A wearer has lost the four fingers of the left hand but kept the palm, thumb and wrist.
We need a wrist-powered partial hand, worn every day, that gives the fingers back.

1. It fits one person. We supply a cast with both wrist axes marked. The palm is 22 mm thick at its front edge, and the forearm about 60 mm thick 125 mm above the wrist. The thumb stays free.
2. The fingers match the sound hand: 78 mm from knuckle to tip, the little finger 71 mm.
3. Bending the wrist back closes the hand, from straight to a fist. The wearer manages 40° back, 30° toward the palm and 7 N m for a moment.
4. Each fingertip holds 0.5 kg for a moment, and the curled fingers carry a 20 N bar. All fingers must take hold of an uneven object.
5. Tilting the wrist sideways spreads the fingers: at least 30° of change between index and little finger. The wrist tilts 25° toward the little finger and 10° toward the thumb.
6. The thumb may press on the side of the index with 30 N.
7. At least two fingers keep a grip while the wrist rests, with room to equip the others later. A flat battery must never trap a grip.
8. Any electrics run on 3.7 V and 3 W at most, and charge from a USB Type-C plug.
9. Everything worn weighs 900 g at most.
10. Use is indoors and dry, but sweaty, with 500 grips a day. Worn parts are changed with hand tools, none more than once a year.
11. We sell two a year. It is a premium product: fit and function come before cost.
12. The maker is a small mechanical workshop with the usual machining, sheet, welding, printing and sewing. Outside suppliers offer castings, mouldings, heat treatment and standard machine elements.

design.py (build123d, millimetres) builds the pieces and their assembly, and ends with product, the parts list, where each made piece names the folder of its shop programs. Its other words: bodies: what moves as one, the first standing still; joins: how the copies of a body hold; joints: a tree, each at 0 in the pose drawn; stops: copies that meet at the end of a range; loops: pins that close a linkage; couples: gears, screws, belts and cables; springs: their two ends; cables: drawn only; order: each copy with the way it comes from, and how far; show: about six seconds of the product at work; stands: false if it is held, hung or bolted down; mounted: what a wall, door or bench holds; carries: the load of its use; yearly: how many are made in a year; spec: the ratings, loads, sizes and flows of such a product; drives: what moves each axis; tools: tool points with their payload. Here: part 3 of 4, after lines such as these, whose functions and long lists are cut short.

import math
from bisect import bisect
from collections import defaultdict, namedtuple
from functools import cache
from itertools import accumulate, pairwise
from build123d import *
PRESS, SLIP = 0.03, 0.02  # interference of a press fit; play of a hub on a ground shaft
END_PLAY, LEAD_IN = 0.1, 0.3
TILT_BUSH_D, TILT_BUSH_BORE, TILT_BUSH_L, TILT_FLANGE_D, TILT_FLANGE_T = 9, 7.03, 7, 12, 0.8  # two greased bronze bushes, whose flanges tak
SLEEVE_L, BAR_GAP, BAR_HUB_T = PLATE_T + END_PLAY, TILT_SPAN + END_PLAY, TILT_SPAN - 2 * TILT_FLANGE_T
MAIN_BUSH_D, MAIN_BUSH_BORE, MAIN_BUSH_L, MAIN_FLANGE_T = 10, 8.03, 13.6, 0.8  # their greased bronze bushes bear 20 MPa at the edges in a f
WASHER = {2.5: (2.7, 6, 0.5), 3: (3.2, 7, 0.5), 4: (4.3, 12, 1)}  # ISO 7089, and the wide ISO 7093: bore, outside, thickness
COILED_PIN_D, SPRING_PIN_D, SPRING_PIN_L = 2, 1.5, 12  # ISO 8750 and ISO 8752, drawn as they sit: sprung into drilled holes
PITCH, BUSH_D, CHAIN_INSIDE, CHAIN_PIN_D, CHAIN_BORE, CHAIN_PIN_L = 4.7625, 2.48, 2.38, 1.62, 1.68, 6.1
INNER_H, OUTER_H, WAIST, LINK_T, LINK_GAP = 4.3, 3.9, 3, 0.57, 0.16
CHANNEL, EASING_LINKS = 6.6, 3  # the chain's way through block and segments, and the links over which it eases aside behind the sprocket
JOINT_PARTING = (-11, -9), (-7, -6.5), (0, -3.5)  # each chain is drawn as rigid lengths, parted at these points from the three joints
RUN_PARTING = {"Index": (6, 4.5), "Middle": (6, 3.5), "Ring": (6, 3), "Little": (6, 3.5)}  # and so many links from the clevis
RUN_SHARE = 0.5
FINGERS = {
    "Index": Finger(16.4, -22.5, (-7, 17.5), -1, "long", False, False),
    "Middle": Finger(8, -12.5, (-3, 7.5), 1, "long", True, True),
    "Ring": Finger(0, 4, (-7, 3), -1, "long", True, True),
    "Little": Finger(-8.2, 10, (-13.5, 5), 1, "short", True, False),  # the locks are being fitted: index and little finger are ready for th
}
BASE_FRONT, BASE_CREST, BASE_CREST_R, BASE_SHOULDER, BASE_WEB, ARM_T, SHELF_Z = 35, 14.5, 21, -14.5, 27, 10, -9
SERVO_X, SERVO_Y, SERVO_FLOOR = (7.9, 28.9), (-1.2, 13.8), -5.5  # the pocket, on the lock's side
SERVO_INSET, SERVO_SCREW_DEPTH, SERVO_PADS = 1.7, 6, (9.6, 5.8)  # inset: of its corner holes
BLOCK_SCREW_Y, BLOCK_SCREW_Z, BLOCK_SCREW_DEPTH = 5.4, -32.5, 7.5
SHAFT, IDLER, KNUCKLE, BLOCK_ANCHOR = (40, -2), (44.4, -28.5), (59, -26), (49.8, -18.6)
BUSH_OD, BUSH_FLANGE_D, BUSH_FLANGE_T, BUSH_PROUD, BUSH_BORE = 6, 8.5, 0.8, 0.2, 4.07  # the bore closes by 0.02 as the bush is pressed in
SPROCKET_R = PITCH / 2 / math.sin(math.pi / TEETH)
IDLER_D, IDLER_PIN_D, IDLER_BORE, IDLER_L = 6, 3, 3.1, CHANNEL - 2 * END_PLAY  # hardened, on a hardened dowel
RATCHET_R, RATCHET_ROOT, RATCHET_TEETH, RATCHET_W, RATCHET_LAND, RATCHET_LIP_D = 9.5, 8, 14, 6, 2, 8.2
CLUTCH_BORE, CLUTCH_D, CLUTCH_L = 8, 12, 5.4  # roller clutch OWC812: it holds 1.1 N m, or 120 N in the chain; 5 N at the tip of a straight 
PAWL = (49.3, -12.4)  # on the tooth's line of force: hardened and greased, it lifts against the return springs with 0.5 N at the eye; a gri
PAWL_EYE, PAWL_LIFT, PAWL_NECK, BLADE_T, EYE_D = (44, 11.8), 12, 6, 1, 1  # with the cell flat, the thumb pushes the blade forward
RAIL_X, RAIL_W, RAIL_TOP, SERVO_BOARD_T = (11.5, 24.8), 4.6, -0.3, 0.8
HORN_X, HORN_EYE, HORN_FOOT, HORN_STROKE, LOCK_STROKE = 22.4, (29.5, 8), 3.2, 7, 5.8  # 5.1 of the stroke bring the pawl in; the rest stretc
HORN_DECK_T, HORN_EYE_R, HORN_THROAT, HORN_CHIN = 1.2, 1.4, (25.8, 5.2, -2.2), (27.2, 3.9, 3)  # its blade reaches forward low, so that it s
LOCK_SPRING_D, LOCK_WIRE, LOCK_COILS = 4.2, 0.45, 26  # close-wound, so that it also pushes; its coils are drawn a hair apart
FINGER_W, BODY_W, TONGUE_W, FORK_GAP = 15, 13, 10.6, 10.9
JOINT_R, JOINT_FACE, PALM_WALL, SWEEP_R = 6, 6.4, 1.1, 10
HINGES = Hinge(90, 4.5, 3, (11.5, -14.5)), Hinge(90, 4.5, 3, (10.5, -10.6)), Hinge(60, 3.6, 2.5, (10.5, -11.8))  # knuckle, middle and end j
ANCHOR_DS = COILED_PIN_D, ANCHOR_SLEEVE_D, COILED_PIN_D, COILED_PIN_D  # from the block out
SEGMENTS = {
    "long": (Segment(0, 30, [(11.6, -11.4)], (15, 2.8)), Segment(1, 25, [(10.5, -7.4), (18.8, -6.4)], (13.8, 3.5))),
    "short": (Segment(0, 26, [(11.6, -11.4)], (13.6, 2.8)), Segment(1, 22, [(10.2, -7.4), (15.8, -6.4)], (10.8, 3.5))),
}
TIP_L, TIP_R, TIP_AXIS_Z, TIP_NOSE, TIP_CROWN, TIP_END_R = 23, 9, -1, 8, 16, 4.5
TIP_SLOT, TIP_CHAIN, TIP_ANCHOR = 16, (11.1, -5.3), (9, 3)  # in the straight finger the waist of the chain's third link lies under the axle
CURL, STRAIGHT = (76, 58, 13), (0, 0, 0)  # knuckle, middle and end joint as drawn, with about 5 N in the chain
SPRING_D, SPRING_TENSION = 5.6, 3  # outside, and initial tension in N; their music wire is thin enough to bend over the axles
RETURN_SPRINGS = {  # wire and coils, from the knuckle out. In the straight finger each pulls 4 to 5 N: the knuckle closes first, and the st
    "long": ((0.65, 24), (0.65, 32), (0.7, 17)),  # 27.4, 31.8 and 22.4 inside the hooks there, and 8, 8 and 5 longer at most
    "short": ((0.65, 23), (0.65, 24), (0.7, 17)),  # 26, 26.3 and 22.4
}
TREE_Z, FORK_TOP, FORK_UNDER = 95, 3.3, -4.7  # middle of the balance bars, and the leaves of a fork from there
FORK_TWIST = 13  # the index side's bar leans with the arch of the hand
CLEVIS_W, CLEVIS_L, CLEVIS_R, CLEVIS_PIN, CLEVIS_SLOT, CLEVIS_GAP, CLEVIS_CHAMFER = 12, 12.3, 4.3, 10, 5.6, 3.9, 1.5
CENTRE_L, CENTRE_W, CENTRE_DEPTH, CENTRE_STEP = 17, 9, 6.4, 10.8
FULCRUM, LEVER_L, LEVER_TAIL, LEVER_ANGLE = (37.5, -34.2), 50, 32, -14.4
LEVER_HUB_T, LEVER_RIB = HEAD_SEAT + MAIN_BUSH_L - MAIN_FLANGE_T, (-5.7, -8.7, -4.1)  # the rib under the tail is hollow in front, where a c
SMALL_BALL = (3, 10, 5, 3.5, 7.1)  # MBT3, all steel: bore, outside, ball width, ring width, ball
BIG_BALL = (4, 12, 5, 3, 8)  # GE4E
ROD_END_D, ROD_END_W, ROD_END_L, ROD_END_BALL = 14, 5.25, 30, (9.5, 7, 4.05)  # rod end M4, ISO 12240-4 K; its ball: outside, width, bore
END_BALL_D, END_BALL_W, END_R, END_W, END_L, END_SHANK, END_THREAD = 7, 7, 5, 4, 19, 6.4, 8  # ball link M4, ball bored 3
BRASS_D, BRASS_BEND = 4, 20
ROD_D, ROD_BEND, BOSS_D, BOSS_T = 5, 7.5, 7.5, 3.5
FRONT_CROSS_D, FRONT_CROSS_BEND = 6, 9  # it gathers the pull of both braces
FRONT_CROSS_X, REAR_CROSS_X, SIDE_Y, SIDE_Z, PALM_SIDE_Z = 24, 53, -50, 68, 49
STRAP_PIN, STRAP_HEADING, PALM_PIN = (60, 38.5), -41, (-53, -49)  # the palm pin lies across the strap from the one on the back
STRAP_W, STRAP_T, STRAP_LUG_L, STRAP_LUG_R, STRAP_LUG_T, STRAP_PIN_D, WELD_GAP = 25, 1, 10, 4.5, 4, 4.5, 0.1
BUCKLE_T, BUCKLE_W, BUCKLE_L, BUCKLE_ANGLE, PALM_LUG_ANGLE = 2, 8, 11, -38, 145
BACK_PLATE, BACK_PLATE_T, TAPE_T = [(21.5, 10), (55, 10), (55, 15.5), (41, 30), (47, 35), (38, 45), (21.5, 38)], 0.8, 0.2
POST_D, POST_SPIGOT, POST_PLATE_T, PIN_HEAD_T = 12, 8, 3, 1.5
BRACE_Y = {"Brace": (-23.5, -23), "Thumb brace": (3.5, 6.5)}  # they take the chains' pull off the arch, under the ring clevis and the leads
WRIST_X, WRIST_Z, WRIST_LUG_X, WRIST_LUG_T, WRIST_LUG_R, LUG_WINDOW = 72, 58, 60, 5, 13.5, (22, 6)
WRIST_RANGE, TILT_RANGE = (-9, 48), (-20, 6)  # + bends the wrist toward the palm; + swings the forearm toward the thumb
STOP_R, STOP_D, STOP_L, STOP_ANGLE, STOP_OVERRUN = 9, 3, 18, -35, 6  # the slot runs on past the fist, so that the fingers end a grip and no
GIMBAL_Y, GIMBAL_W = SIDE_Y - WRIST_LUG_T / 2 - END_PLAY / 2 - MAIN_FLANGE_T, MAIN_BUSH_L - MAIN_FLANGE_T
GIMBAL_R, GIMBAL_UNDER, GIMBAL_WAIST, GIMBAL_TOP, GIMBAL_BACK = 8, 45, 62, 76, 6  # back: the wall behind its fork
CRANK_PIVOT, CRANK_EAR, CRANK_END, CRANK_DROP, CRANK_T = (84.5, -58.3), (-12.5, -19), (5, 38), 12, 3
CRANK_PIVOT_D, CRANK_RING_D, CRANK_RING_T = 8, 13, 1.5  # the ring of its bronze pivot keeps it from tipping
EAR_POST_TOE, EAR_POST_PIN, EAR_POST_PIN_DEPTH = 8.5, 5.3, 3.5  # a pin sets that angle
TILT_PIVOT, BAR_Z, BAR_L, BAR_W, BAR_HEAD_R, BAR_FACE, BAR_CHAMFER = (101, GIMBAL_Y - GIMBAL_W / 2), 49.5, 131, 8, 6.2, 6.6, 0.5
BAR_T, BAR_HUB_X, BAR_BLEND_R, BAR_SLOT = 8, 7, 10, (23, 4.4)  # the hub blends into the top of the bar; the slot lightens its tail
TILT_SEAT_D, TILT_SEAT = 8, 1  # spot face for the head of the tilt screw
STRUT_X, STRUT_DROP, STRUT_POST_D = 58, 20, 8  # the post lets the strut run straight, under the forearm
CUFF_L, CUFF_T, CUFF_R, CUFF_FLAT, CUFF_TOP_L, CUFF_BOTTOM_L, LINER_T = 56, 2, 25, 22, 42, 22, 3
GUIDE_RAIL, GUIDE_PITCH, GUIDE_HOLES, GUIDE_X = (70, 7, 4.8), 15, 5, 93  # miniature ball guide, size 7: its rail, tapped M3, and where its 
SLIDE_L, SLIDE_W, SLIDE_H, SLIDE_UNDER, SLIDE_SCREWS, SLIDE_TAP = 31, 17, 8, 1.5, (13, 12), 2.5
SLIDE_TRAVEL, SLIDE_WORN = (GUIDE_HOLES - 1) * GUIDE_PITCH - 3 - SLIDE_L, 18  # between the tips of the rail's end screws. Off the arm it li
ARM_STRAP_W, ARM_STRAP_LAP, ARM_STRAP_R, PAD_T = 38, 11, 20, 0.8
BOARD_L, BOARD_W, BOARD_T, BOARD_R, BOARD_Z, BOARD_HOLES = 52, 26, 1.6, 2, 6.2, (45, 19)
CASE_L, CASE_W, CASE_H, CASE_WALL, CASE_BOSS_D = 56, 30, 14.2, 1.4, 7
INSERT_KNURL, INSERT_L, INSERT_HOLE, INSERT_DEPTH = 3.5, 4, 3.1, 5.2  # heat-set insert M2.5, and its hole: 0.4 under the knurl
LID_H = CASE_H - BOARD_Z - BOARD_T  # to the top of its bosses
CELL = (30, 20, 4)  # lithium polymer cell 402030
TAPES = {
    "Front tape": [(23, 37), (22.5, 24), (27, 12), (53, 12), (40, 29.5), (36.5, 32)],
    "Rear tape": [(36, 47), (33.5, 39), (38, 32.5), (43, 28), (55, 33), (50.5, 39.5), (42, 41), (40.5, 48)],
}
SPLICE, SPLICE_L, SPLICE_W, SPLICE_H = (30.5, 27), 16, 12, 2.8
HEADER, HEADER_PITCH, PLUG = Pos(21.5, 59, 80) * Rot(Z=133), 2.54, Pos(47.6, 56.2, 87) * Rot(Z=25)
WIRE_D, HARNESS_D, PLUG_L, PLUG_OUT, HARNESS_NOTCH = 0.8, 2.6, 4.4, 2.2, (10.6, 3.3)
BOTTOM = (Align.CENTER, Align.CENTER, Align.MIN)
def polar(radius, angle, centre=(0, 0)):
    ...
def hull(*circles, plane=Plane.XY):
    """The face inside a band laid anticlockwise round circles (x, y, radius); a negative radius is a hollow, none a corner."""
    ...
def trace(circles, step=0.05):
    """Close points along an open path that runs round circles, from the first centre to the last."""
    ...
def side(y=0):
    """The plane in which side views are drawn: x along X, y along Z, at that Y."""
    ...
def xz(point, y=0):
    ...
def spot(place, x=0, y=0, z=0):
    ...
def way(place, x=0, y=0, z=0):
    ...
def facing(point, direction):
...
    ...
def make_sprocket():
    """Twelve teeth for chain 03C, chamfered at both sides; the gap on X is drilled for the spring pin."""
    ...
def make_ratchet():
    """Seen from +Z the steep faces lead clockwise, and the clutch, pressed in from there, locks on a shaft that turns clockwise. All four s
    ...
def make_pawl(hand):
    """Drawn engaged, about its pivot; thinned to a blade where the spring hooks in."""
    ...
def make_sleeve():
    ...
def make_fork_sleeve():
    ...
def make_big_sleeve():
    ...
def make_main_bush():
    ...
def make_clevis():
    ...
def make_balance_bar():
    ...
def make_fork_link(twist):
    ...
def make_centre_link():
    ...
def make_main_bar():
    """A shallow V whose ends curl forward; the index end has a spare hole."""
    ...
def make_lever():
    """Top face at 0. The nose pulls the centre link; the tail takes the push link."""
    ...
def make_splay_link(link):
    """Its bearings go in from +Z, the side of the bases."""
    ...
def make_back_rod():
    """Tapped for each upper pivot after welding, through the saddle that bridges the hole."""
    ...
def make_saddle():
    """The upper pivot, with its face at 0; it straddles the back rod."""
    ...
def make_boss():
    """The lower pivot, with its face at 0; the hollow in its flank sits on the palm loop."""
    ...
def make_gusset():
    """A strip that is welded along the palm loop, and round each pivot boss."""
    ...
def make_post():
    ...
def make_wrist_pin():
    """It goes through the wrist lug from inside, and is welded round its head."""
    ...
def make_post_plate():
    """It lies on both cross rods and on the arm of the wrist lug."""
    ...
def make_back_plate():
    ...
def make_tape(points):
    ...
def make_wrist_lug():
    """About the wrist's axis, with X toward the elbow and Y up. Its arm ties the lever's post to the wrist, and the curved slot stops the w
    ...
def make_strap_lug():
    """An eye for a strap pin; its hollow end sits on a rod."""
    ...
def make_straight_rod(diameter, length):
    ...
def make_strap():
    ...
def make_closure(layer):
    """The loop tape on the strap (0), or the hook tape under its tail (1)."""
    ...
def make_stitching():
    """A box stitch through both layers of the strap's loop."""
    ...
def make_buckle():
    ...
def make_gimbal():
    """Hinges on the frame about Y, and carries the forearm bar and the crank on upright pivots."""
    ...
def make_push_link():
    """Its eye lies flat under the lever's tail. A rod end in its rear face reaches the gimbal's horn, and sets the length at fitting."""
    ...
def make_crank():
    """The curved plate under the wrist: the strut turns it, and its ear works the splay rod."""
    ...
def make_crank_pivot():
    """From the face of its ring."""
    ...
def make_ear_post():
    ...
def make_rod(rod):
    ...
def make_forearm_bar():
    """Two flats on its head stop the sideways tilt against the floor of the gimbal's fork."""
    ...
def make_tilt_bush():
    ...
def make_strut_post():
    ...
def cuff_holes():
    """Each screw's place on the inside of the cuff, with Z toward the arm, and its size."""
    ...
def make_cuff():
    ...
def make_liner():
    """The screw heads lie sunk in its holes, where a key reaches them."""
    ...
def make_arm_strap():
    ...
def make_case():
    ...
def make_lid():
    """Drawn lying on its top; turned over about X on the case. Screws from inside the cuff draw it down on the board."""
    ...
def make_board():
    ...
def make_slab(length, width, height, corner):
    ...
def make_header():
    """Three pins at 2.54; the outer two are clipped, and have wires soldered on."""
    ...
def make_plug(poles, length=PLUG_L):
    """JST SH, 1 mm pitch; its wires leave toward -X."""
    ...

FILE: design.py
def make_servo_screw():
    """ISO 1207 M1.6 x 4."""
    with BuildPart() as screw:
        add(turned_part((0, -4), (0.8, -4), (0.8, 0), (1.5, 0), (1.5, 0.9), (1.3, 1.1), (0, 1.1)))
        with Locations((0, 0, 1.1)):
            Box(3, 0.45, 1, mode=Mode.SUBTRACT)
    return screw.part


def make_lock_nut(d):
    """ISO 10511, with its nylon ring in the collar."""
    flats, height, overall = {3: (5.5, 2.4, 4), 4: (7, 3.2, 5)}[d]
    with BuildPart() as nut:
        with BuildSketch():
            RegularPolygon(flats / 2, 6, major_radius=False)
        extrude(amount=height)
        with Locations((0, 0, height)):
            Cone(0.47 * flats, 0.4 * flats, overall - height, align=BOTTOM)
        Hole(d / 2)
    return nut.part


def make_nut():
    """ISO 4032 M4."""
    with BuildPart() as nut:
        with BuildSketch():
            RegularPolygon(7 / 2, 6, major_radius=False)
        extrude(amount=3.2)
        add(tube(8.1, 4, 3.2, 0.5), mode=Mode.INTERSECT)
    return nut.part


def make_washer(bore, outside, thickness):
    return turned_part((bore / 2, 0), (outside / 2, 0), (outside / 2, thickness), (bore / 2, thickness))


def make_dowel(d, length):
    return turned_part((0, 0), (0.4 * d, 0), (d / 2, 0.1 * d), (d / 2, length - 0.1 * d), (0.4 * d, length), (0, length))


def make_coiled_pin(length):
    return tube(COILED_PIN_D, 1.2, length)


def make_spring_pin():
    return tube(SPRING_PIN_D, 0.9, SPRING_PIN_L, 0.15)


def make_clutch():
    return tube(CLUTCH_D, CLUTCH_BORE + SLIP, CLUTCH_L, 0.3)


def make_ball(diameter, width, bore):
    with BuildPart() as ball:
        Sphere(diameter / 2)
        Box(diameter, diameter, width, mode=Mode.INTERSECT)
        Hole(bore / 2)
    return ball.part


def make_ball_seat(bore, outside, ball_width, width, ball):
    with BuildPart() as seat:
        Cylinder(outside / 2, width)
        Sphere(ball / 2 + 0.03, mode=Mode.SUBTRACT)
    return seat.part


def make_bearing_ball(bore, outside, ball_width, width, ball):
    return make_ball(ball, ball_width, bore + 0.05)


def make_rod_end():
    """With its threaded shank along X."""
    with BuildPart() as end:
        Cylinder(ROD_END_D / 2, ROD_END_W)
        with Locations(Rot(Y=90)):
            Cylinder(4 / 2, ROD_END_L, align=BOTTOM)
        Sphere(ROD_END_BALL[0] / 2 + 0.03, mode=Mode.SUBTRACT)
    return end.part


def make_link_ball():
    """The ball of a ball link, with a collar at each end."""
    with BuildPart() as ball:
        Sphere(END_BALL_D / 2)
        Cylinder(2.2, END_BALL_W)
        Hole(3.05 / 2)
    return ball.part


def make_link_end():
    """The socket of a ball link, with its shank along X."""
    with BuildPart() as end:
        Cylinder(END_R, END_W)
        with Locations((END_R, 0, 0)):
            Box(4, 5, END_W)
        with BuildSketch(Plane.YZ.offset(END_R + 2)):
            RegularPolygon(END_SHANK / 2, 6, major_radius=False)
        extrude(amount=END_L - END_R - 2)
        Sphere(END_BALL_D / 2 + 0.03, mode=Mode.SUBTRACT)
        add(drilled(facing((END_L, 0, 0), (1, 0, 0)), BRASS_D, END_THREAD + 2, False), mode=Mode.SUBTRACT)
    return end.part


def guide_holes():
    return [((k - (GUIDE_HOLES - 1) / 2) * GUIDE_PITCH, 0) for k in range(GUIDE_HOLES)]


def slide_holes():
    return [(x * SLIDE_SCREWS[0] / 2, y * SLIDE_SCREWS[1] / 2) for x in (1, -1) for y in (1, -1)]


def make_guide_rail():
    """It stands on its mounting face; its raceways aren't drawn."""
    with BuildPart() as rail:
        Box(*GUIDE_RAIL, align=BOTTOM)
        with Locations(*guide_holes()):
            Hole(3 / 2)
    return rail.part


def make_slide():
    """The guide's carriage, from the rail's mounting face."""
    with BuildPart() as slide:
        with Locations((0, 0, SLIDE_UNDER)):
            Box(SLIDE_L, SLIDE_W, SLIDE_H - SLIDE_UNDER, align=BOTTOM)
        Box(SLIDE_L, GUIDE_RAIL[1] + END_PLAY, GUIDE_RAIL[2] + END_PLAY / 2, align=BOTTOM, mode=Mode.SUBTRACT)
        for at in slide_holes():
            add(drilled(Pos(*at, SLIDE_H), 2, SLIDE_TAP), mode=Mode.SUBTRACT)
    return slide.part


def make_servo_board():
    length, width = SERVO_X[1] - SERVO_X[0], SERVO_Y[1] - SERVO_Y[0]
    with BuildPart() as board:
        with BuildSketch():
            RectangleRounded(length - 0.2, width - 0.2, 1.6)
            with GridLocations(length - 2 * SERVO_INSET, width - 2 * SERVO_INSET, 2, 2):
                Circle(0.85, mode=Mode.SUBTRACT)
        extrude(amount=SERVO_BOARD_T)
    return board.part


def make_servo_rail():
    """The housing of the lead screw, with the gear at its front. X as in the base, Z from the servo's board."""
    length, height = RAIL_X[1] - RAIL_X[0], RAIL_TOP - SERVO_FLOOR - SERVO_BOARD_T
    with BuildPart() as rail:
        with Locations((sum(RAIL_X) / 2, 0, 0)):
            Box(length, RAIL_W, height, align=BOTTOM)
        chamfer(rail.edges().filter_by(Axis.X).group_by(Axis.Z)[-1], 0.6)
        with Locations(Pos(RAIL_X[1], 0, height - 1.2) * Rot(Y=90)):
            Cylinder(2.1, 0.8, align=BOTTOM)
        with Locations((HORN_X - HORN_STROKE / 2, 0, 1)):
            Box(HORN_STROKE + HORN_FOOT, 3, 2, align=BOTTOM, mode=Mode.SUBTRACT)
            Box(HORN_STROKE + HORN_FOOT, BLADE_T + 0.2, height, align=BOTTOM, mode=Mode.SUBTRACT)
    return rail.part


def make_servo_horn():
    """The nut that slides in the rail, with its blade. X as in the base, Z from the servo's board."""
    floor, half = SERVO_FLOOR + SERVO_BOARD_T, HORN_FOOT / 2
    deck = RAIL_TOP - floor + END_PLAY
    chin, eye, throat = [(x, z - floor, r) for x, z, r in (HORN_CHIN, (*HORN_EYE, HORN_EYE_R), HORN_THROAT)]
    top = deck + HORN_DECK_T
    with BuildPart() as horn:
        extrude(hull((HORN_X - half, 1.1), (HORN_X + half, 1.1), (HORN_X + half, top - 0.2), chin, eye, throat, (HORN_X - half, top), plane=side()), BLADE_T / 2, both=True)
        with Locations((HORN_X, 0, 1.05)):
            Box(HORN_FOOT, 2.9, 1.9, align=BOTTOM)
        with Locations((HORN_X, 0, deck)):
            Box(HORN_FOOT, RAIL_W, HORN_DECK_T, align=BOTTOM)
        with Locations(across(eye)):
            Hole(EYE_D / 2)
    return horn.part


def make_servo_motor():
    """A 4 mm coreless motor on its cradle, with its pinion; along X from its back."""
    with BuildPart() as motor:
        with Locations(Pos(Z=2.1) * Rot(Y=90)):
            Cylinder(2, 10, align=BOTTOM)
            Cylinder(0.9, 13.6, align=BOTTOM)
        with Locations((5, 0, 0)):
            Box(6, 3, 1, align=BOTTOM)
    return motor.part


def make_servo_clip():
    """The windowed hood over the front of the motor; about the motor's origin."""
    with BuildPart() as clip:
        with Locations((8, 0, 0)):
            Box(5.6, 4.5, 4.6, align=BOTTOM)
        chamfer(clip.edges().filter_by(Axis.X).group_by(Axis.Z)[-1], 0.5)
        extrude(hull((0, 0, 2), (0, 2.1, 2), plane=Plane.YZ), 14, dir=(1, 0, 0), mode=Mode.SUBTRACT)
        with Locations((8, 0, 4.6)):
            with GridLocations(2.4, 1.8, 2, 2):
                Box(1.6, 1.1, 3, mode=Mode.SUBTRACT)
    return clip.part


@cache
def chain_link(inner):
    """One link along X from its first pin, with the pins along Y."""
    end, y = (INNER_H / 2, CHAIN_INSIDE / 2) if inner else (OUTER_H / 2, CHAIN_INSIDE / 2 + LINK_T + LINK_GAP)
    hollow = ((PITCH / 2) ** 2 + (WAIST / 2) ** 2 - end**2) / (2 * end - WAIST) + 0.02
    reach = math.sqrt((end + hollow) ** 2 - (PITCH / 2) ** 2) + 0.01
    with BuildPart() as link:
        for hand in (1, -1):
            plate = hull((0, 0, end), (PITCH / 2, -reach, -hollow), (PITCH, 0, end), (PITCH / 2, reach, -hollow), plane=side(hand * y))
            extrude(plate, LINK_T, dir=(0, hand, 0))
        with Locations(across((0, 0)), across((PITCH, 0))):
            Cylinder(*((BUSH_D / 2, CHAIN_INSIDE) if inner else (CHAIN_PIN_D / 2, CHAIN_PIN_L)))
    return link.part


def chain_axes(name):
    """Every pin of a finger's chain as (point, axis), from the fingertip to the clevis."""
    flat = chain_pins(FINGERS[name].size)
    return [(xz(p), Vector(0, 1, 0)) for p in flat] + top_run(name, flat[-1])[1:]


def chain_partings(name):
    """Where the six lengths begin and end, in links from the fingertip."""
    pins, places = [pin for pin, _ in chain_axes(name)], segment_places(FINGERS[name].size)
    marks = [spot(place * Rot(Y=-curl), *xz(at)) for place, curl, at in zip(places, CURL, JOINT_PARTING)][::-1]
    nearest = lambda mark: min(range(len(pins) - 1), key=lambda k: ((pins[k] + pins[k + 1]) / 2 - mark).length) + 0.5
    return [0, *map(nearest, marks), *[len(pins) - 1 - links for links in (*RUN_PARTING[name], 0)]]


def make_chain(name, span):
    """One length of a finger's chain, seen from the base. A bush at its end is open for the pin that it hangs on."""
    pins, (start, end) = chain_axes(name), chain_partings(name)[span : span + 2]
    places, links = [], []
    for (a, axis_a), (b, axis_b) in zip(pins, pins[1:]):
        along = (b - a).normalized()
        places.append(Plane((a + b) / 2 - along * PITCH / 2, x_dir=along, z_dir=along.cross(axis_a + axis_b)).location)
    for k in range(math.floor(start), math.ceil(end)):
        link = chain_link(k % 2 == 0)
        if k < start or k + 1 > end:
            link = split(link, Plane.YZ.offset(PITCH / 2), Keep.TOP if k < start else Keep.BOTTOM)
        links.append(places[k] * link)
    with BuildPart() as chain:
        add(links)
        if start % 2 == 0:
            with Locations(places[start - 1] * across((PITCH, 0)) if start else facing(*pins[0])):
                Cylinder(CHAIN_BORE / 2, CHAIN_PIN_L + 1, mode=Mode.SUBTRACT)
        if end % 2 == 1 or end == len(places):
            with Locations(places[end] * across((0, 0)) if end < len(places) else facing(*pins[-1])):
                Cylinder(CHAIN_BORE / 2, CHAIN_PIN_L + 1, mode=Mode.SUBTRACT)
    return chain.part

def make_coil(line, outside, wire, coils, offset=0):
    """A tension spring along a line in the side view. Its loops lie flat, or are open hooks that stand upright at an offset to either side."""
    radius = (outside - wire) / 2
    lead = radius + 1.2 * wire
    frames = [Plane(xz(a), x_dir=xz(b) - xz(a), z_dir=(0, -1, 0)).location for a, b in zip(line, line[1:])]
    inner = [spot(frame, y=-radius) for frame in frames]  # the coils are evenly spaced on the inside of a bend
    run = [0, *accumulate((b - a).length for a, b in zip(inner, inner[1:]))]

    def at(s, up=0, y=0):
        k = min(max(bisect(run, s) - 1, 0), len(frames) - 1)
        return spot(frames[k], s - run[k], up, -y)

    def loop(s, toward):
        ring = [polar(radius, angle) for angle in (0, 150, 280 if offset else 305)]
        if offset:
            return [at(s + toward * radius, -offset), *[at(s + toward * x, up, -toward * offset) for x, up in ring]]
        return [at(s + toward * x, 0, -toward * y) for x, y in ring]

    first, last = loop(0, 1), loop(run[-1], -1)
    halves = [at(lead + (run[-1] - 2 * lead) * k / (2 * coils), radius * (-1) ** k) for k in range(2 * coils + 1)]
    with BuildPart() as spring:
        with BuildLine():
            for points, heading in ((first, -1), ([first[0], *halves, *last], 1)):
                heading = Vector(0, heading, 0)
                for a, b in zip(points, points[1:]):
                    heading = TangentArc(a, b, tangent=heading) % 1
        with BuildSketch(Plane(first[0], z_dir=(0, 1, 0))):
            Circle(wire / 2)
        sweep()
    return spring.part


def make_return_spring(size, joint):
    """Hooked on a pin at each side of a joint, and bent over its axle; drawn as it lies on the base."""
    a, b = spring_anchors(size)[joint : joint + 2]
    axle, (wire, coils) = segment_places(size)[joint].position, RETURN_SPRINGS[size][joint]
    line = trace([(a.X, a.Z, 0), (axle.X, axle.Z, -(HINGES[joint].axle + SPRING_D) / 2 - 0.1), (b.X, b.Z, 0)], 0.1)
    first, last = [round((SPRING_D - 2 * wire - pin) / 2 / 0.1) - 1 for pin in ANCHOR_DS[joint : joint + 2]]
    return make_coil(line[first : len(line) - last], SPRING_D, wire, coils, 0.6)


def lock_spring_ends():
    eye = spot(Pos(xz(PAWL)) * Rot(Y=PAWL_LIFT), PAWL_EYE[0] - PAWL[0], 0, PAWL_EYE[1] - PAWL[1])
    return xz(HORN_EYE), eye


def make_lock_spring():
    a, b = lock_spring_ends()
    inset = (b - a).normalized() * ((LOCK_SPRING_D - LOCK_WIRE) / 2 - (EYE_D - LOCK_WIRE) / 2 + 0.12)
    return make_coil(trace([(p.X, p.Z, 0) for p in (a + inset, b - inset)]), LOCK_SPRING_D, LOCK_WIRE, LOCK_COILS)


# ================================================================ assembly: each copy, its body, its join and its step
PLACES, BODIES, JOINS = defaultdict(list), defaultdict(list), []
JOINTS, LOOPS, COUPLES, SPRINGS, STOPS, DRIVES, TOOLS = [], [], [], [], [], [], []
UP, DOWN, FRONT, REAR = (0, 0, 1), (0, 0, -1), (1, 0, 0), (-1, 0, 0)
UNDER_PALM = (22, 0, -8)  # the way out between palm and fingertips


def numbers(vector):
    return [round(v, 4) for v in vector]


class Stage:
    """Steps of assembly. Directions are given in the frame of the piece that is put."""

    def __init__(self, name=None):
        self.name, self.steps = name, []

    def put(self, body, piece, place, come=UP, travel=20, aside=None, **joins):
        if isinstance(come, str):
            move = {"in_place": come}
        elif aside:
            move = {"path": [numbers(way(place, *come) * travel), numbers(aside)]}
        else:
            move = {"from": numbers(way(place, *come)), "travel": travel}
        self.steps.append({"put": [], **move})
        return self.also(body, piece, place, **joins)

    def also(self, body, piece, place, **joins):
        """A copy that comes with the last one."""
        PLACES[piece].append(place)
        copy = f"{piece}-{len(PLACES[piece])}"
        BODIES[body].append(copy)
        self.steps[-1]["put"].append(copy)
        JOINS.extend([copy, other, how] for how, others in joins.items() for other in ([others] if isinstance(others, str) else others))
        return copy

    def take(self, stage, direction, *path):
        """Puts a group that was built aside; it comes from a direction, or by a path of several moves."""
        move = {"path": [numbers(leg) for leg in (direction, *path)]} if path else {"from": numbers(direction), "travel": 60}
        self.steps += [{"group": stage.name, "steps": stage.steps}, {"put": [f"@{stage.name}"], **move}]


def joint(name, kind, on, moves, place, **more):
    """A joint about, or along, the Z of a place."""
    JOINTS.append({"name": name, "type": kind, "on": on, "moves": moves, "at": numbers(place.position), "axis": numbers(way(place, z=1)), **more})


def ball_joints(body, on, to, places):
    """A link with a ball at each end."""
    joint(body, "ball", on, body, places[0], range=[-35, 35])
    LOOPS.append({"type": "ball", "between": [body, to], "at": numbers(places[1].position), "axis": numbers(way(places[1], z=1))})


def pulled(follower, drive, ratio):
    """A joint that the pull of a chain turns."""
    COUPLES.append({"follows": follower, "drive": drive, "ratio": round(ratio, 4), "cable": True})


def on_frame(points):
    return Pos(points[0])


def build_frame(stage):
    back = stage.put("frame", "Back rod", on_frame(BACK_ROD))
    palm = stage.put("frame", "Palm loop", on_frame(PALM_LOOP), DOWN, weld=back)
    crosses = [stage.put("frame", name, on_frame(points), weld=back) for name, points in (("Front cross rod", FRONT_CROSS), ("Rear cross rod", REAR_CROSS))]
    cross = stage.put("frame", "Palm cross rod", on_frame(PALM_CROSS), DOWN, weld=palm)
    for name in BRACE_Y:
        a, b = brace_ends(name)
        stage.put("frame", name, Plane((a + b) / 2, x_dir=(b - a).cross(Vector(0, 1, 0)), z_dir=b - a).location, FRONT, weld=[back, crosses[0]])
    lug = stage.put("frame", "Wrist lug", Pos(WRIST_X, SIDE_Y, WRIST_Z) * Rot(X=90), FRONT, weld=[back, palm, *crosses])
    stage.put("frame", "Wrist pin", across((WRIST_X, WRIST_Z), SIDE_Y + WRIST_LUG_T / 2, -1), DOWN, weld=lug)
    bosses = []
    for pivot in PIVOTS.values():
        stage.put("frame", "Pivot saddle", pivot * UPPER_PIVOT, weld=back)
        bosses.append(stage.put("frame", "Pivot boss", pivot * LOWER_PIVOT, FRONT, weld=palm))
    stage.put("frame", "Gusset", ARCH * Pos(Z=GUSSET_R), FRONT, weld=[palm, *bosses])
    plate = stage.put("frame", "Post plate", Pos(*FULCRUM, POST_PLATE_Z), weld=[*crosses, lug])
    stage.put("frame", "Lever post", Pos(*FULCRUM, POST_PLATE_Z + POST_PLATE_T), weld=plate)
    stage.put("frame", "Back plate", BACK_FACE, weld=crosses)
    lugs = [stage.put("frame", "Strap lug", STRAP * Pos(Z=z * BACK_LUG_Z) * Rot(Z=180), REAR, weld=back) for z in (1, -1)]
    stage.put("frame", "Strap pin", STRAP, weld=lugs)
    for z in (1, -1):
        stage.put("frame", "Strap lug", STRAP * Pos(*PALM_PIN, z * PALM_LUG_Z) * Rot(Z=PALM_LUG_ANGLE), REAR, weld=cross)


def fit_strap(stage):
    ends = PALM_LUG_Z + STRAP_LUG_T / 2
    stage.put("frame", "Buckle", STRAP * Pos(*PALM_PIN) * Rot(Z=BUCKLE_ANGLE), FRONT)
    strap = stage.put("frame", "Hand strap", STRAP, "threaded", tie="Strap pin-1")
    stage.put("frame", "Stitching", STRAP_SEAM, "threaded", sew=strap)
    for tape in ("Loop tape", "Hook tape"):  # they close the palm end, which is drawn tight round the screw
        stage.put("frame", tape, STRAP, sew=strap)
    stage.put("frame", "Buckle screw", STRAP * Pos(*PALM_PIN, -ends) * Rot(X=180), travel=50)
    stage.put("frame", "Lock nut M4", STRAP * Pos(*PALM_PIN, ends))  # run up to the lug, not tightened: the buckle swings


def fit_sprocket(stage, name):
    """The block with its sprocket, shaft, clutch and ratchet wheel."""
    base, hand, body, wheel = BASES[name], FINGERS[name].side, f"{name} base", f"{name} sprocket"
    block = stage.put(body, "Knuckle block", base)
    for y in (1, -1):
        stage.put(body, "Shaft bush", base * across(SHAFT, y * (FINGER_W / 2 + BUSH_PROUD), -y), DOWN, press=block)
    stage.put(f"{name} idler", "Idler", base * across(IDLER, END_PLAY - CHANNEL / 2), FRONT)
    stage.put(body, "Idler pin", base * across(IDLER, -7), press=block)
    last = chain_pins(FINGERS[name].size)[-1]
    turn = Rot(Y=-math.degrees(math.atan2(last[1] - SHAFT[1], last[0] - SHAFT[0])))
    hub = base * Pos(xz(SHAFT)) * turn
    sprocket = stage.put(wheel, "Sprocket", hub * across((0, 0)), FRONT)
    lock = Stage(f"{name} shaft")
    place = base * across(SHAFT, hand * (RATCHET_Y + RATCHET_W / 2), -1)
    ratchet = lock.put(f"{name} ratchet", "Ratchet wheel", place)
    lock.put(f"{name} ratchet", "Clutch", place * Pos(Z=RATCHET_W / 2 - CLUTCH_L), press=ratchet)
    shaft = lock.put(wheel, "Sprocket shaft", hub * across((0, 0), hand * SHAFT_PIN_Z, -hand), DOWN)
    stage.take(lock, way(base, y=hand))
    stage.put(wheel, "Spring pin", hub * Rot(Y=90) * Pos(Z=-SPRING_PIN_L / 2), press=[sprocket, shaft])
    stage.put(wheel, "Washer M2.5", base * across(SHAFT, -hand * RATCHET_Y, -hand))
    stage.put(wheel, "Shaft screw", base * across(SHAFT, -hand * (RATCHET_Y + WASHER[2.5][2]), -hand))
    joint(wheel, "hinge", body, wheel, base * across(SHAFT))
    joint(f"{name} idler", "hinge", body, f"{name} idler", base * across(IDLER))
    joint(f"{name} clutch", "hinge", wheel, f"{name} ratchet", base * across(SHAFT))  # free while the finger closes; it grips when the finger is forced open
    pulled(wheel, "lever", LEVER_L / SPROCKET_R)  # rigid links lead from lever to clevis, and a finger that is stopped leaves its travel to the others
    return block


def fit_segments(stage, name, block):
    """Three segments on their axles, the chain along the palm side, and a spring over the back of each joint."""
    base, size = BASES[name], FINGERS[name].size
    places = [base * place for place in segment_places(size)]
    bodies = [f"{name} {link}" for link in ("base", "first", "middle", "tip")]
    pieces = [f"{link} segment {size}" for link in ("First", "Middle")] + ["Fingertip"]
    copies = [block]
    for k, title in enumerate(("knuckle", "middle joint", "end joint")):
        place, body = places[k], bodies[k + 1]
        copies.append(stage.put(body, pieces[k], place, FRONT))
        for n, at in enumerate(SEGMENTS[size][k].rollers if k < 2 else (), 1):
            roller, length = f"{body} roller {n}", 12 if at[0] < SEGMENTS[size][k].length - SWEEP_R else 10
            stage.put(roller, "Roller", place * across(at, -IDLER_L / 2), (0, -1, 0))
            stage.put(body, f"Roller pin 2.5x{length}", place * across(at, -length / 2), press=copies[-1])
            joint(roller, "hinge", body, roller, place * across(at))
        axle, screw = ("Joint axle", "Flanged screw") if k < 2 else ("End axle", "Button screw M2.5x6")
        stage.put(body, axle, place * across((0, 0), -FINGER_W / 2))
        for y in (1, -1):
            stage.put(body, screw, place * across((0, 0), y * FINGER_W / 2, y))
        joint(f"{name} {title}", "hinge", bodies[k], body, place * across((0, 0)), range=[-CURL[k], HINGES[k].bend - CURL[k]])
        pulled(f"{name} {title}", f"{name} sprocket", -CURL[k] * math.radians(SPROCKET_R) / take_up(size))  # springs and object share the bend out among the three joints
    for span, body in zip(CHAIN_SPANS, (f"{name} end link", *bodies[2::-1])):  # one chain, which runs through; its lengths are drawn rigid
        chain = stage.put(body, f"{name} chain {span}", base, "threaded")
    joint(f"{name} end link", "hinge", bodies[3], f"{name} end link", places[2] * across(TIP_CHAIN), range=[-20, 20])
    pulled(f"{name} end link", f"{name} end joint", (end_link_angle(size, CURL) - end_link_angle(size, STRAIGHT)) / CURL[2])
    COUPLES.append({"follows": f"{name} idler", "drive": f"{name} sprocket", "between": [f"{piece}-{len(PLACES[piece])}" for piece in ("Idler", "Sprocket")], "belt": chain, "crossed": True})
    stage.put(bodies[3], "Spring pin", places[2] * across(TIP_CHAIN, -SPRING_PIN_L / 2), press=copies[3])
    for at in (KEEPER, BLOCK_ANCHOR):
        stage.put(bodies[0], "Coiled pin 2x14", base * across(at, -7), press=block)
    first, middle = SEGMENTS[size]
    stage.put(bodies[1], "Anchor sleeve", places[0] * across(first.anchor, -BODY_W / 2))
    for y in (1, -1):
        stage.put(bodies[1], "Button screw M2.5x6", places[0] * across(first.anchor, y * BODY_W / 2, y))
    for place, body, copy, at in zip(places[1:], bodies[2:], copies[2:], (middle.anchor, TIP_ANCHOR)):
        stage.put(body, "Coiled pin 2x12", place * across(at, -6), press=copy)
    anchors = [numbers(spot(base, *point)) for point in spring_anchors(size)]
    for k in range(3):
        copy = stage.put(bodies[k], f"Return spring {size} {k + 1}", base, "opened")
        SPRINGS.append({"copy": copy, "from": [bodies[k], anchors[k]], "to": [bodies[k + 1], anchors[k + 1]]})
    TOOLS.append({"on": copies[3], "at": numbers(spot(places[2], TIP_L - TIP_END_R, 0, TIP_AXIS_Z)), "payload_kg": 0.5})


def fit_servo(stage, name):
    base, hand, body = BASES[name], FINGERS[name].side, f"{name} base"
    deck = SERVO_FLOOR + SERVO_BOARD_T
    stage.put(body, "Servo board", base * Pos(sum(SERVO_X) / 2, hand * sum(SERVO_Y) / 2, SERVO_FLOOR))
    rail = stage.also(body, "Servo rail", base * Pos(0, hand * LOCK_Y, deck))
    for piece in ("Servo motor", "Servo clip"):
        stage.also(body, piece, base * Pos(RAIL_X[0], hand * (LOCK_Y - RAIL_W), deck))
    horn = stage.also(f"{name} horn", "Servo horn", base * Pos(0, hand * LOCK_Y, deck))
    for x, y in servo_screws(name):
        stage.put(body, "Servo screw", base * Pos(x, y, deck))
    joint(f"{name} lock", "slide", body, f"{name} horn", base * Pos(HORN_X, hand * LOCK_Y, deck + 2) * Rot(Y=-90), range=[0, LOCK_STROKE])
    DRIVES.append({"joint": f"{name} lock", "by": [rail, horn], "rated": 1.5, "peak": 2.4, "speed": 50})


def fit_pawl(stage, name):
    """The servo draws the pawl in through a spring. Its tooth runs down a ramp and turns the wheel the way that the clutch leaves free, until it is seated: the grip loses no travel."""
    base, hand, body = BASES[name], FINGERS[name].side, f"{name} base"
    pivot = base * across(PAWL, hand * FINGER_W / 2, hand)
    place = base * Pos(xz(PAWL, hand * (FINGER_W + END_PLAY) / 2)) * Rot(Y=PAWL_LIFT)
    stage.put(f"{name} pawl", "Left pawl" if hand > 0 else "Right pawl", place, (0, hand, 0))
    stage.put(body, "Pivot sleeve", pivot)
    stage.put(body, "Flanged screw", pivot * Pos(Z=SLEEVE_L))
    spring = stage.put(body, "Lock spring", base * Pos(Y=hand * LOCK_Y), "opened")
    eyes = [numbers(spot(base, p.X, hand * LOCK_Y, p.Z)) for p in lock_spring_ends()]
    SPRINGS.append({"copy": spring, "from": [f"{name} horn", eyes[0]], "to": [f"{name} pawl", eyes[1]]})
    joint(f"{name} pawl", "hinge", body, f"{name} pawl", base * across(PAWL, hand * LOCK_Y), range=[-PAWL_LIFT, 0])


def fit_finger(stage, name):
    base, body, finger = BASES[name], f"{name} base", Stage(f"{name} finger")
    block = fit_sprocket(finger, name)
    finger.put(body, f"{name} base", base, REAR)
    for y in (BLOCK_SCREW_Y, -BLOCK_SCREW_Y):
        finger.put(body, "Button screw M2.5x12", base * facing((BASE_WEB, y, BLOCK_SCREW_Z), REAR))
    if FINGERS[name].servo:
        fit_servo(finger, name)
    fit_segments(finger, name, block)
    if FINGERS[name].pawl:
        fit_pawl(finger, name)
    stage.take(finger, way(base, x=1))
    for seat, screw in ((UPPER_PIVOT, "Cap screw M3x8"), (LOWER_PIVOT * Rot(X=180), "Button screw M3x6")):
        stage.put("frame", "Pivot sleeve", PIVOTS[name] * seat)
        stage.put("frame", screw, PIVOTS[name] * seat * Pos(Z=SLEEVE_L))
    joint(f"{name} splay", "hinge", "frame", body, base, range=list(FINGERS[name].swing))


def fit_splay_link(stage, link):
    studs, balls, group = link_studs(link), link_balls(link), Stage(link)
    bodies = [f"{name} base" for name, _ in SPLAY_LINKS[link]]
    place = heading_from(balls[0], balls[1] - balls[0], way(studs[0], z=-1) + way(studs[1], z=-1))
    copy = group.put(link, link, place)
    for k, (stud, body) in enumerate(zip(studs, bodies)):
        group.put(link, "Small bearing ring", place * Pos(X=k * link_length(link)), press=copy)
        group.also(body, "Small bearing ball", stud * Pos(Z=SMALL_BALL[2] / 2))
    stage.take(group, way(place, z=-10), UNDER_PALM)
    for stud, body in zip(studs, bodies):
        stage.put(body, "Button screw M3x10", stud * Pos(Z=SMALL_BALL[2]), travel=10.5, aside=UNDER_PALM)
    ball_joints(link, *bodies, [stud * Pos(Z=SMALL_BALL[2] / 2) for stud in studs])


def fit_rod(stage, rod, bodies, lengths):
    group, points = Stage(rod), rod_points(rod)
    group.put(rod, rod, Pos(points[0]))
    for stud, ball, along, body in zip(STUDS[rod], BALLS[rod], rod_headings(rod), bodies):
        group.put(rod, "Ball link", heading_from(ball, along, way(stud, z=1)), REAR)
        group.also(body, "Ball link ball", stud * Pos(Z=END_BALL_W / 2))
    stage.take(group, way(STUDS[rod][0], z=1))
    for stud, body, length in zip(STUDS[rod], bodies, lengths):
        washer = WASHER[3][2] if body == "Little base" else 0
        if washer:
            stage.put(body, "Washer M3", stud * Pos(Z=END_BALL_W))
        stage.put(body, f"Cap screw M3x{length}", stud * Pos(Z=END_BALL_W + washer))
    ball_joints(rod, *bodies, [stud * Pos(Z=END_BALL_W / 2) for stud in STUDS[rod]])


def fit_hub(stage, group, hub, body, flange):
    """The bush of a main pivot; then the hub goes on its pin, and a flanged screw keeps it there."""
    group.put(body, "Main bush", flange, DOWN, press=hub)
    stage.take(group, way(flange, z=1))
    stage.put("frame", "Flanged screw M4", flange * Pos(Z=JOURNAL_L - END_PLAY / 2))


def fit_fork(stage, body, place, screw="Button screw M3x8"):
    """Sleeve and screw go in through a fork that has its bar."""
    stage.put(body, "Fork sleeve", place * Pos(Z=-SLEEVE_L / 2))
    stage.put(body, screw, place * Pos(Z=FORK_TOP))


def fit_top_run(stage, name):
    """The chain between sprocket and clevis."""
    base, run, end, (first, last) = BASES[name], f"{name} chain run", f"{name} chain end", chain_partings(name)[4:6]
    pins = [pin for pin, _ in chain_axes(name)[first : math.ceil(last) + 1]]
    for span, body in zip(CHAIN_SPANS[4:], (run, end)):
        stage.put(body, f"{name} chain {span}", base, "threaded")
    joint(run, "slide", f"{name} base", run, base * facing(pins[1], pins[0] - pins[-1]), range=[-3, RUN_SHARE * take_up(FINGERS[name].size)])
    pulled(run, f"{name} sprocket", RUN_SHARE * math.radians(SPROCKET_R))
    pin = CLEVISES[name] * Pos(X=CLEVIS_PIN)
    top = spot(pin.inverse() * base, SHAFT[0], 0, SHAFT[1] + SPROCKET_R)  # on the clevis pin the chain keeps pointing at the top of the sprocket
    joint(end, "hinge", f"{name} clevis", end, pin * across((0, 0)), range=[-20, 20])
    pulled(end, f"{name} sprocket", -top.Z / top.length**2 * SPROCKET_R)


def fit_tree(stage):
    """The whippletree, from the balance bars back to the lever."""
    tree = Stage("whippletree")
    tree.put("main bar", "Main bar", MAIN)
    tree.put("centre link", "Centre link", CENTRE, FRONT)
    fit_fork(tree, "centre link", CENTRE, "Cap screw M3x8")
    joint("lever", "hinge", "frame", "lever", LEVER, range=[-5, 26])
    joint("centre link", "hinge", "lever", "centre link", Pos(LEVER_PIN))
    pulled("centre link", "lever", -1)  # a free pivot, which the pull of the four chains keeps on its heading
    joint("main bar", "hinge", "centre link", "main bar", MAIN, range=[-12, 12], after={"wrist": 18}, holds_by="load")
    for k, (half, piece) in enumerate(zip(SIDES, ("Twisted fork link", "Fork link"))):
        fork, bar = f"{half} fork", f"{half} bar"
        tree.put(fork, piece, FORKS[k], REAR)
        tree.put(fork, "Pivot sleeve", FORK_SEATS[k])
        tree.put(fork, "Button screw M3x8", FORK_SEATS[k] * Pos(Z=SLEEVE_L))
        group = Stage(bar)
        group.put(bar, "Balance bar", BALANCES[k])
        for name in list(FINGERS)[2 * k : 2 * k + 2]:
            group.put(f"{name} clevis", "Clevis", CLEVISES[name], FRONT)
            fit_fork(group, f"{name} clevis", CLEVISES[name])
        tree.take(group, way(FORKS[k], x=-1))
        fit_fork(tree, fork, FORKS[k])
        joint(fork, "hinge", "main bar", fork, FORK_SEATS[k], range=[-12, 12], holds_by="load")
        joint(bar, "hinge", fork, bar, FORKS[k], range=[-20, 20], after={"wrist": 18}, holds_by="load")
    stage.take(tree, UP)
    for k, name in enumerate(FINGERS):
        fit_top_run(stage, name)
        stage.put(f"{name} clevis", "Spring pin", CLEVISES[name] * across((CLEVIS_PIN, 0), -SPRING_PIN_L / 2), press=f"Clevis-{k + 1}")
        joint(f"{name} clevis", "hinge", f"{SIDES[k // 2]} bar", f"{name} clevis", CLEVISES[name], range=[-15, 15])
        sprocket = spot(BASES[name], *xz(SHAFT))  # a free pivot: the chain keeps the clevis pointing at the sprocket
        pulled(f"{name} clevis", f"{name} splay", SHAFT[0] / (sprocket - CLEVISES[name].position).length)
    lever, seat = Stage("lever"), CENTRE * Pos(CENTRE_L, 0, CENTRE_SEAT)
    fit_hub(stage, lever, lever.put("lever", "Lever", LEVER), "lever", LEVER * Pos(Z=-LEVER_HUB_T - MAIN_FLANGE_T))
    stage.put("centre link", "Pivot sleeve", seat)
    stage.put("centre link", "Washer M3", seat * Pos(Z=SLEEVE_L))
    stage.put("centre link", "Cap screw M3x8", seat * Pos(Z=SLEEVE_L + WASHER[3][2]))


def build_cuff():
    cuff, holes = Stage("cuff"), [CUFF * place for place, _ in cuff_holes()[len(CUFF_SCREWS) :]]
    shell = cuff.put("cuff", "Cuff", CUFF)
    case = cuff.put("cuff", "Case", CASE)
    cuff.put("cuff", "Cell", CASE * Pos(Z=CASE_WALL), glue=case)  # on foam tape, so that it can be changed
    cuff.put("cuff", "Controller board", CASE * Pos(Z=BOARD_Z))
    cuff.put("cuff", "Harness plug", HARNESS_PLUG, REAR)
    top, place = Stage("lid"), CASE * Pos(Z=CASE_H) * Rot(X=180)
    lid = top.put("cuff", "Lid", place)
    for at in CASE_SCREWS:
        top.put("cuff", "Insert M2.5", place * Pos(*at, LID_H - INSERT_L), press=lid)  # melted in with an iron
    cuff.take(top, way(CASE, z=1))
    cuff.put("cuff", "Hook pad", CUFF * Pos(CUFF_L / 2, CUFF_BEND_Y + CUFF_BOTTOM_L / 2, -CUFF_HALF - CUFF_T / 2) * Rot(X=180), glue=shell)
    for place, screw in zip(holes, ["M2.5x14"] * len(CASE_SCREWS) + ["M3x10"]):
        cuff.put("cuff", f"Button screw {screw}", place)
    cuff.put("cuff", "Arm strap", CUFF * Pos(X=CUFF_L / 2), "threaded")
    cuff.put("cuff", "Washer M3", holes[-1] * Rot(X=180) * Pos(Z=CUFF_T + STRAP_T))
    cuff.put("cuff", "Lock nut M3", holes[-1] * Rot(X=180) * Pos(Z=CUFF_T + STRAP_T + WASHER[3][2]))
    cuff.put("cuff", "Liner", CUFF, (0, 1, 0), glue=shell)
    return cuff


def fit_forearm(stage):
    """The bar swings sideways in the gimbal's fork, and the cuff slides on it."""
    arm, seat = Stage("forearm"), WRIST * Pos(*TILT_PIVOT, GIMBAL_UNDER + TILT_SEAT)
    bar = arm.put("forearm", "Forearm bar", BAR)
    for flange in (Pos(Z=-TILT_FLANGE_T), Pos(Z=BAR_HUB_T + TILT_FLANGE_T) * Rot(X=180)):
        arm.put("forearm", "Tilt bush", BAR * flange, DOWN, press=bar)
    arm.put("forearm", "Guide rail", GUIDE)
    slide, screws = arm.also("cuff", "Cuff slide", SLIDE), []
    for x, length in zip(GUIDE_SCREWS, (16, 12, 16)):  # the tips of the end screws stand out of the rail, and stop the carriage
        face = BAR * across((x, BAR_T / 2), -BAR_W / 2, -1)
        arm.put("forearm", "Washer M3", face)
        screws.append(arm.put("forearm", f"Button screw M3x{length}", face * Pos(Z=WASHER[3][2])))
    arm.take(build_cuff(), way(BAR, y=1))
    for at in CUFF_SCREWS:
        arm.put("cuff", "Cap screw M2x4", CUFF * across(at, CUFF_T))
    stage.take(arm, way(BAR, x=1))
    stage.put("gimbal", "Main sleeve", seat, DOWN)
    stage.put("gimbal", "Button screw M4x30", seat * Rot(X=180))
    stage.put("forearm", "Strut post", BAR * Pos(STRUT_X, 0, -STRUT_DROP), DOWN)
    joint("wrist tilt", "hinge", "gimbal", "forearm", BAR, range=list(TILT_RANGE), holds_by="hand")
    joint("cuff slide", "slide", "forearm", "cuff", SLIDE * Pos(Z=GUIDE_RAIL[2] / 2) * Rot(Y=90), range=[0, SLIDE_TRAVEL], holds_by="load")  # the wearer's forearm carries it to and fro
    STOPS.extend({"joint": "wrist tilt", "at": end, "between": [bar, "Gimbal-1"]} for end in TILT_RANGE)
    STOPS.extend({"joint": "cuff slide", "at": end, "between": [slide, stop]} for end, stop in ((0, screws[0]), (SLIDE_TRAVEL, screws[-1])))


def fit_push_link(stage):
    push, studs = Stage("push link"), (HORN_STUD, TAIL_STUD)
    link = push.put("push link", "Push link", PUSH)
    push.put("push link", "Big bearing ring", PUSH, press=link)
    balls = [stud * Pos(Z=width / 2) for stud, width in zip(studs, (ROD_END_BALL[1], BIG_BALL[2]))]
    push.also("lever", "Big bearing ball", balls[1])
    push.put("push link", "Nut M4", PUSH * PUSH_FACE)
    push.put("push link", "Rod end", heading_from(balls[0].position, -PUSH_WAY, way(HORN_STUD, z=1)), REAR, 40)
    push.also("gimbal", "Rod end ball", balls[0])
    stage.take(push, (0, -1, 0))
    for stud, body, width in zip(studs, ("gimbal", "lever"), (ROD_END_BALL[1], BIG_BALL[2])):
        stage.put(body, "Cap screw M4x12", stud * Pos(Z=width))
    ball_joints("push link", "gimbal", "lever", balls)


def fit_crank(stage):
    crank, ear, ring = Stage("crank"), CRANK * Pos(*CRANK_EAR) * Rot(X=180), CRANK * Pos(Z=-END_PLAY / 2 - CRANK_RING_T)
    pinned = [crank.put("crank", "Crank", CRANK), crank.put("crank", "Ear post", EAR_POST)]
    crank.put("crank", "Coiled pin 2x6", EAR_POST * Pos(EAR_POST_PIN, 0, -CRANK_T), DOWN, press=pinned)
    crank.put("crank", "Washer M4", ear)
    crank.put("crank", "Cap screw M4x10", ear * Pos(Z=WASHER[4][2]))
    stage.take(crank, way(CRANK, z=-1))
    stage.put("gimbal", "Crank pivot", ring, DOWN)
    stage.put("gimbal", "Cap screw M4x12", ring * Rot(X=180))
    joint("crank", "hinge", "gimbal", "crank", CRANK, range=[-16, 6])

def fit_wrist(stage):
    """The gimbal, with the push link that works the grip and the crank that works the splay."""
    wrist = Stage("gimbal")
    gimbal = wrist.put("gimbal", "Gimbal", GIMBAL)
    pin = wrist.put("gimbal", "Stop pin", GIMBAL * across(polar(STOP_R, STOP_ANGLE), STOP_L - GIMBAL_W, -1), DOWN, press=gimbal)  # flush with the outer face
    fit_hub(stage, wrist, gimbal, "gimbal", GIMBAL * across((0, 0), MAIN_FLANGE_T, -1))
    joint("wrist", "hinge", "frame", "gimbal", GIMBAL * across((0, 0)), range=list(WRIST_RANGE), holds_by="hand")  # the wearer's own wrist drives and holds both axes
    STOPS.append({"joint": "wrist", "at": WRIST_RANGE[1], "between": [pin, "Wrist lug-1"]})
    fit_push_link(stage)
    fit_forearm(stage)
    fit_crank(stage)
    fit_rod(stage, "Strut", ("forearm", "crank"), (35, 10))
    fit_rod(stage, "Splay rod", ("crank", "Little base"), (12, 14))


def fit_tape(stage):
    for piece in TAPES:
        stage.put("frame", piece, BACK_FACE * Pos(Z=BACK_PLATE_T), glue="Back plate-1")
    stage.put("frame", "Splice", BACK_FACE * Pos(*SPLICE, BACK_PLATE_T + TAPE_T), glue="Front tape-1")
    stage.put("frame", "Pin header", HEADER)
    stage.put("frame", "Spare servo plug", PLUG)


CHAIN_SPANS = ("in tip", "in middle segment", "in first segment", "on sprocket", "in run", "to clevis")
SIDES = ("index side", "little side")
ORDER = Stage()
build_frame(ORDER)
fit_strap(ORDER)
fit_tape(ORDER)
for finger in ("Little", "Ring", "Middle", "Index"):
    fit_finger(ORDER, finger)
for splay_link in SPLAY_LINKS:
    fit_splay_link(ORDER, splay_link)
fit_tree(ORDER)
fit_wrist(ORDER)
ORDER.put("frame", "Frame cable tie", FRAME_TIE, "tied", tie="Rear cross rod-1")
ORDER.put("forearm", "Arm cable tie", BAR_TIE, "tied", tie="Forearm bar-1")


def copies(piece, shape):
    return [place * shape for place in PLACES[piece]]


if __name__ == "__main__":
    assembly = Compound(children=[
        *copies("Back rod", make_back_rod()),  # Back rod
        *copies("Palm loop", bent_rod(PALM_LOOP)),  # Palm loop
        *copies("Front cross rod", bent_rod(FRONT_CROSS, FRONT_CROSS_D, FRONT_CROSS_BEND)),  # Front cross rod
        *copies("Rear cross rod", bent_rod(REAR_CROSS)),  # Rear cross rod
        *copies("Palm cross rod", bent_rod(PALM_CROSS)),  # Palm cross rod
        *copies("Brace", make_straight_rod(ROD_D, brace_length("Brace"))),  # Brace
        *copies("Thumb brace", make_straight_rod(ROD_D, brace_length("Thumb brace"))),  # Thumb brace
        *copies("Wrist lug", make_wrist_lug()),  # Wrist lug
        *copies("Pivot boss", make_boss()),  # Pivot boss
        *copies("Gusset", make_gusset()),  # Gusset
        *copies("Pivot saddle", make_saddle()),  # Pivot saddle
        *copies("Wrist pin", make_wrist_pin()),  # Wrist pin
        *copies("Post plate", make_post_plate()),  # Post plate
        *copies("Lever post", make_post()),  # Lever post
        *copies("Back plate", make_back_plate()),  # Back plate
        *copies("Strap lug", make_strap_lug()),  # Strap lug
        *copies("Strap pin", make_straight_rod(STRAP_PIN_D, STRAP_PIN_L)),  # Strap pin
        *copies("Buckle", make_buckle()),  # Buckle
        *copies("Hand strap", make_strap()),  # Hand strap
        *copies("Index base", make_base("Index")),  # Index base
        *copies("Middle base", make_base("Middle")),  # Middle base
        *copies("Ring base", make_base("Ring")),  # Ring base
        *copies("Little base", make_base("Little")),  # Little base
        *copies("Knuckle block", make_knuckle_block()),  # Knuckle block
        *copies("First segment long", make_segment(SEGMENTS["long"][0])),  # First segment long
        *copies("Middle segment long", make_segment(SEGMENTS["long"][1])),  # Middle segment long
        *copies("First segment short", make_segment(SEGMENTS["short"][0])),  # First segment short
        *copies("Middle segment short", make_segment(SEGMENTS["short"][1])),  # Middle segment short
        *copies("Fingertip", make_fingertip()),  # Fingertip
        *copies("Joint axle", make_axle(HINGES[0])),  # Joint axle
        *copies("End axle", make_axle(HINGES[2])),  # End axle
        *copies("Anchor sleeve", make_anchor_sleeve()),  # Anchor sleeve
        *copies("Idler", make_idler()),  # Idler
        *copies("Roller", make_roller()),  # Roller
        *copies("Shaft bush", make_shaft_bush()),  # Shaft bush
        *copies("Sprocket shaft", make_shaft()),  # Sprocket shaft
        *copies("Sprocket", make_sprocket()),  # Sprocket
        *copies("Ratchet wheel", make_ratchet()),  # Ratchet wheel
        *copies("Left pawl", make_pawl(1)),  # Left pawl
        *copies("Right pawl", make_pawl(-1)),  # Right pawl
        *copies("Pivot sleeve", make_sleeve()),  # Pivot sleeve
        *copies("Main sleeve", make_big_sleeve()),  # Main sleeve
        *copies("Fork sleeve", make_fork_sleeve()),  # Fork sleeve
        *copies("Main bush", make_main_bush()),  # Main bush
        *copies("Tilt bush", make_tilt_bush()),  # Tilt bush
        *copies("Crank pivot", make_crank_pivot()),  # Crank pivot
        *copies("Clevis", make_clevis()),  # Clevis
        *copies("Balance bar", make_balance_bar()),  # Balance bar
        *copies("Fork link", make_fork_link(0)),  # Fork link
        *copies("Twisted fork link", make_fork_link(FORK_TWIST)),  # Twisted fork link
        *copies("Main bar", make_main_bar()),  # Main bar
        *copies("Centre link", make_centre_link()),  # Centre link
        *copies("Lever", make_lever()),  # Lever
        *copies("Index link", make_splay_link("Index link")),  # Index link
        *copies("Middle link", make_splay_link("Middle link")),  # Middle link
        *copies("Ring link", make_splay_link("Ring link")),  # Ring link
        *copies("Gimbal", make_gimbal()),  # Gimbal
        *copies("Push link", make_push_link()),  # Push link
        *copies("Crank", make_crank()),  # Crank
        *copies("Ear post", make_ear_post()),  # Ear post
        *copies("Forearm bar", make_forearm_bar()),  # Forearm bar
        *copies("Splay rod", make_rod("Splay rod")),  # Splay rod
        *copies("Strut", make_rod("Strut")),  # Strut
        *copies("Strut post", make_strut_post()),  # Strut post
        *copies("Cuff", make_cuff()),  # Cuff
        *copies("Liner", make_liner()),  # Liner
        *copies("Arm strap", make_arm_strap()),  # Arm strap
        *copies("Case", make_case()),  # Case
        *copies("Lid", make_lid()),  # Lid
        *copies("Controller board", make_board()),  # Controller board
        *copies("Index chain in tip", make_chain("Index", 0)),  # Index chain in tip
        *copies("Index chain in middle segment", make_chain("Index", 1)),  # Index chain in middle segment
        *copies("Index chain in first segment", make_chain("Index", 2)),  # Index chain in first segment
        *copies("Index chain on sprocket", make_chain("Index", 3)),  # Index chain on sprocket
        *copies("Index chain in run", make_chain("Index", 4)),  # Index chain in run
        *copies("Index chain to clevis", make_chain("Index", 5)),  # Index chain to clevis
        *copies("Middle chain in tip", make_chain("Middle", 0)),  # Middle chain in tip
        *copies("Middle chain in middle segment", make_chain("Middle", 1)),  # Middle chain in middle segment
        *copies("Middle chain in first segment", make_chain("Middle", 2)),  # Middle chain in first segment
        *copies("Middle chain on sprocket", make_chain("Middle", 3)),  # Middle chain on sprocket
        *copies("Middle chain in run", make_chain("Middle", 4)),  # Middle chain in run
        *copies("Middle chain to clevis", make_chain("Middle", 5)),  # Middle chain to clevis
        *copies("Ring chain in tip", make_chain("Ring", 0)),  # Ring chain in tip
        *copies("Ring chain in middle segment", make_chain("Ring", 1)),  # Ring chain in middle segment
        *copies("Ring chain in first segment", make_chain("Ring", 2)),  # Ring chain in first segment
        *copies("Ring chain on sprocket", make_chain("Ring", 3)),  # Ring chain on sprocket
        *copies("Ring chain in run", make_chain("Ring", 4)),  # Ring chain in run
        *copies("Ring chain to clevis", make_chain("Ring", 5)),  # Ring chain to clevis
        *copies("Little chain in tip", make_chain("Little", 0)),  # Little chain in tip
        *copies("Little chain in middle segment", make_chain("Little", 1)),  # Little chain in middle segment
        *copies("Little chain in first segment", make_chain("Little", 2)),  # Little chain in first segment
        *copies("Little chain on sprocket", make_chain("Little", 3)),  # Little chain on sprocket
        *copies("Little chain in run", make_chain("Little", 4)),  # Little chain in run
        *copies("Little chain to clevis", make_chain("Little", 5)),  # Little chain to clevis
        *copies("Return spring long 1", make_return_spring("long", 0)),  # Return spring long 1
        *copies("Return spring long 2", make_return_spring("long", 1)),  # Return spring long 2
        *copies("Return spring long 3", make_return_spring("long", 2)),  # Return spring long 3
        *copies("Return spring short 1", make_return_spring("short", 0)),  # Return spring short 1
        *copies("Return spring short 2", make_return_spring("short", 1)),  # Return spring short 2
        *copies("Return spring short 3", make_return_spring("short", 2)),  # Return spring short 3
        *copies("Lock spring", make_lock_spring()),  # Lock spring
        *copies("Clutch", make_clutch()),  # Clutch
        *copies("Servo board", make_servo_board()),  # Servo board
        *copies("Servo rail", make_servo_rail()),  # Servo rail
        *copies("Servo motor", make_servo_motor()),  # Servo motor
        *copies("Servo clip", make_servo_clip()),  # Servo clip
        *copies("Servo horn", make_servo_horn()),  # Servo horn
        *copies("Small bearing ring", make_ball_seat(*SMALL_BALL)),  # Small bearing ring
        *copies("Small bearing ball", make_bearing_ball(*SMALL_BALL)),  # Small bearing ball
        *copies("Big bearing ring", make_ball_seat(*BIG_BALL)),  # Big bearing ring
        *copies("Big bearing ball", make_bearing_ball(*BIG_BALL)),  # Big bearing ball
        *copies("Rod end", make_rod_end()),  # Rod end
        *copies("Rod end ball", make_ball(*ROD_END_BALL)),  # Rod end ball
        *copies("Ball link", make_link_end()),  # Ball link
        *copies("Ball link ball", make_link_ball()),  # Ball link ball
        *copies("Guide rail", make_guide_rail()),  # Guide rail
        *copies("Cuff slide", make_slide()),  # Cuff slide
        *copies("Cell", make_slab(*CELL, 1)),  # Cell
        *copies("Hook pad", make_slab(ARM_STRAP_W, CUFF_BOTTOM_L - 2, PAD_T, 2)),  # Hook pad
        *copies("Hook tape", make_closure(1)),  # Hook tape
        *copies("Loop tape", make_closure(0)),  # Loop tape
        *copies("Stitching", make_stitching()),  # Stitching
        *copies("Front tape", make_tape(TAPES["Front tape"])),  # Front tape
        *copies("Rear tape", make_tape(TAPES["Rear tape"])),  # Rear tape
        *copies("Splice", make_slab(SPLICE_W, SPLICE_L, SPLICE_H, 2)),  # Splice
        *copies("Pin header", make_header()),  # Pin header
        *copies("Harness plug", make_plug(8, PLUG_OUT)),  # Harness plug
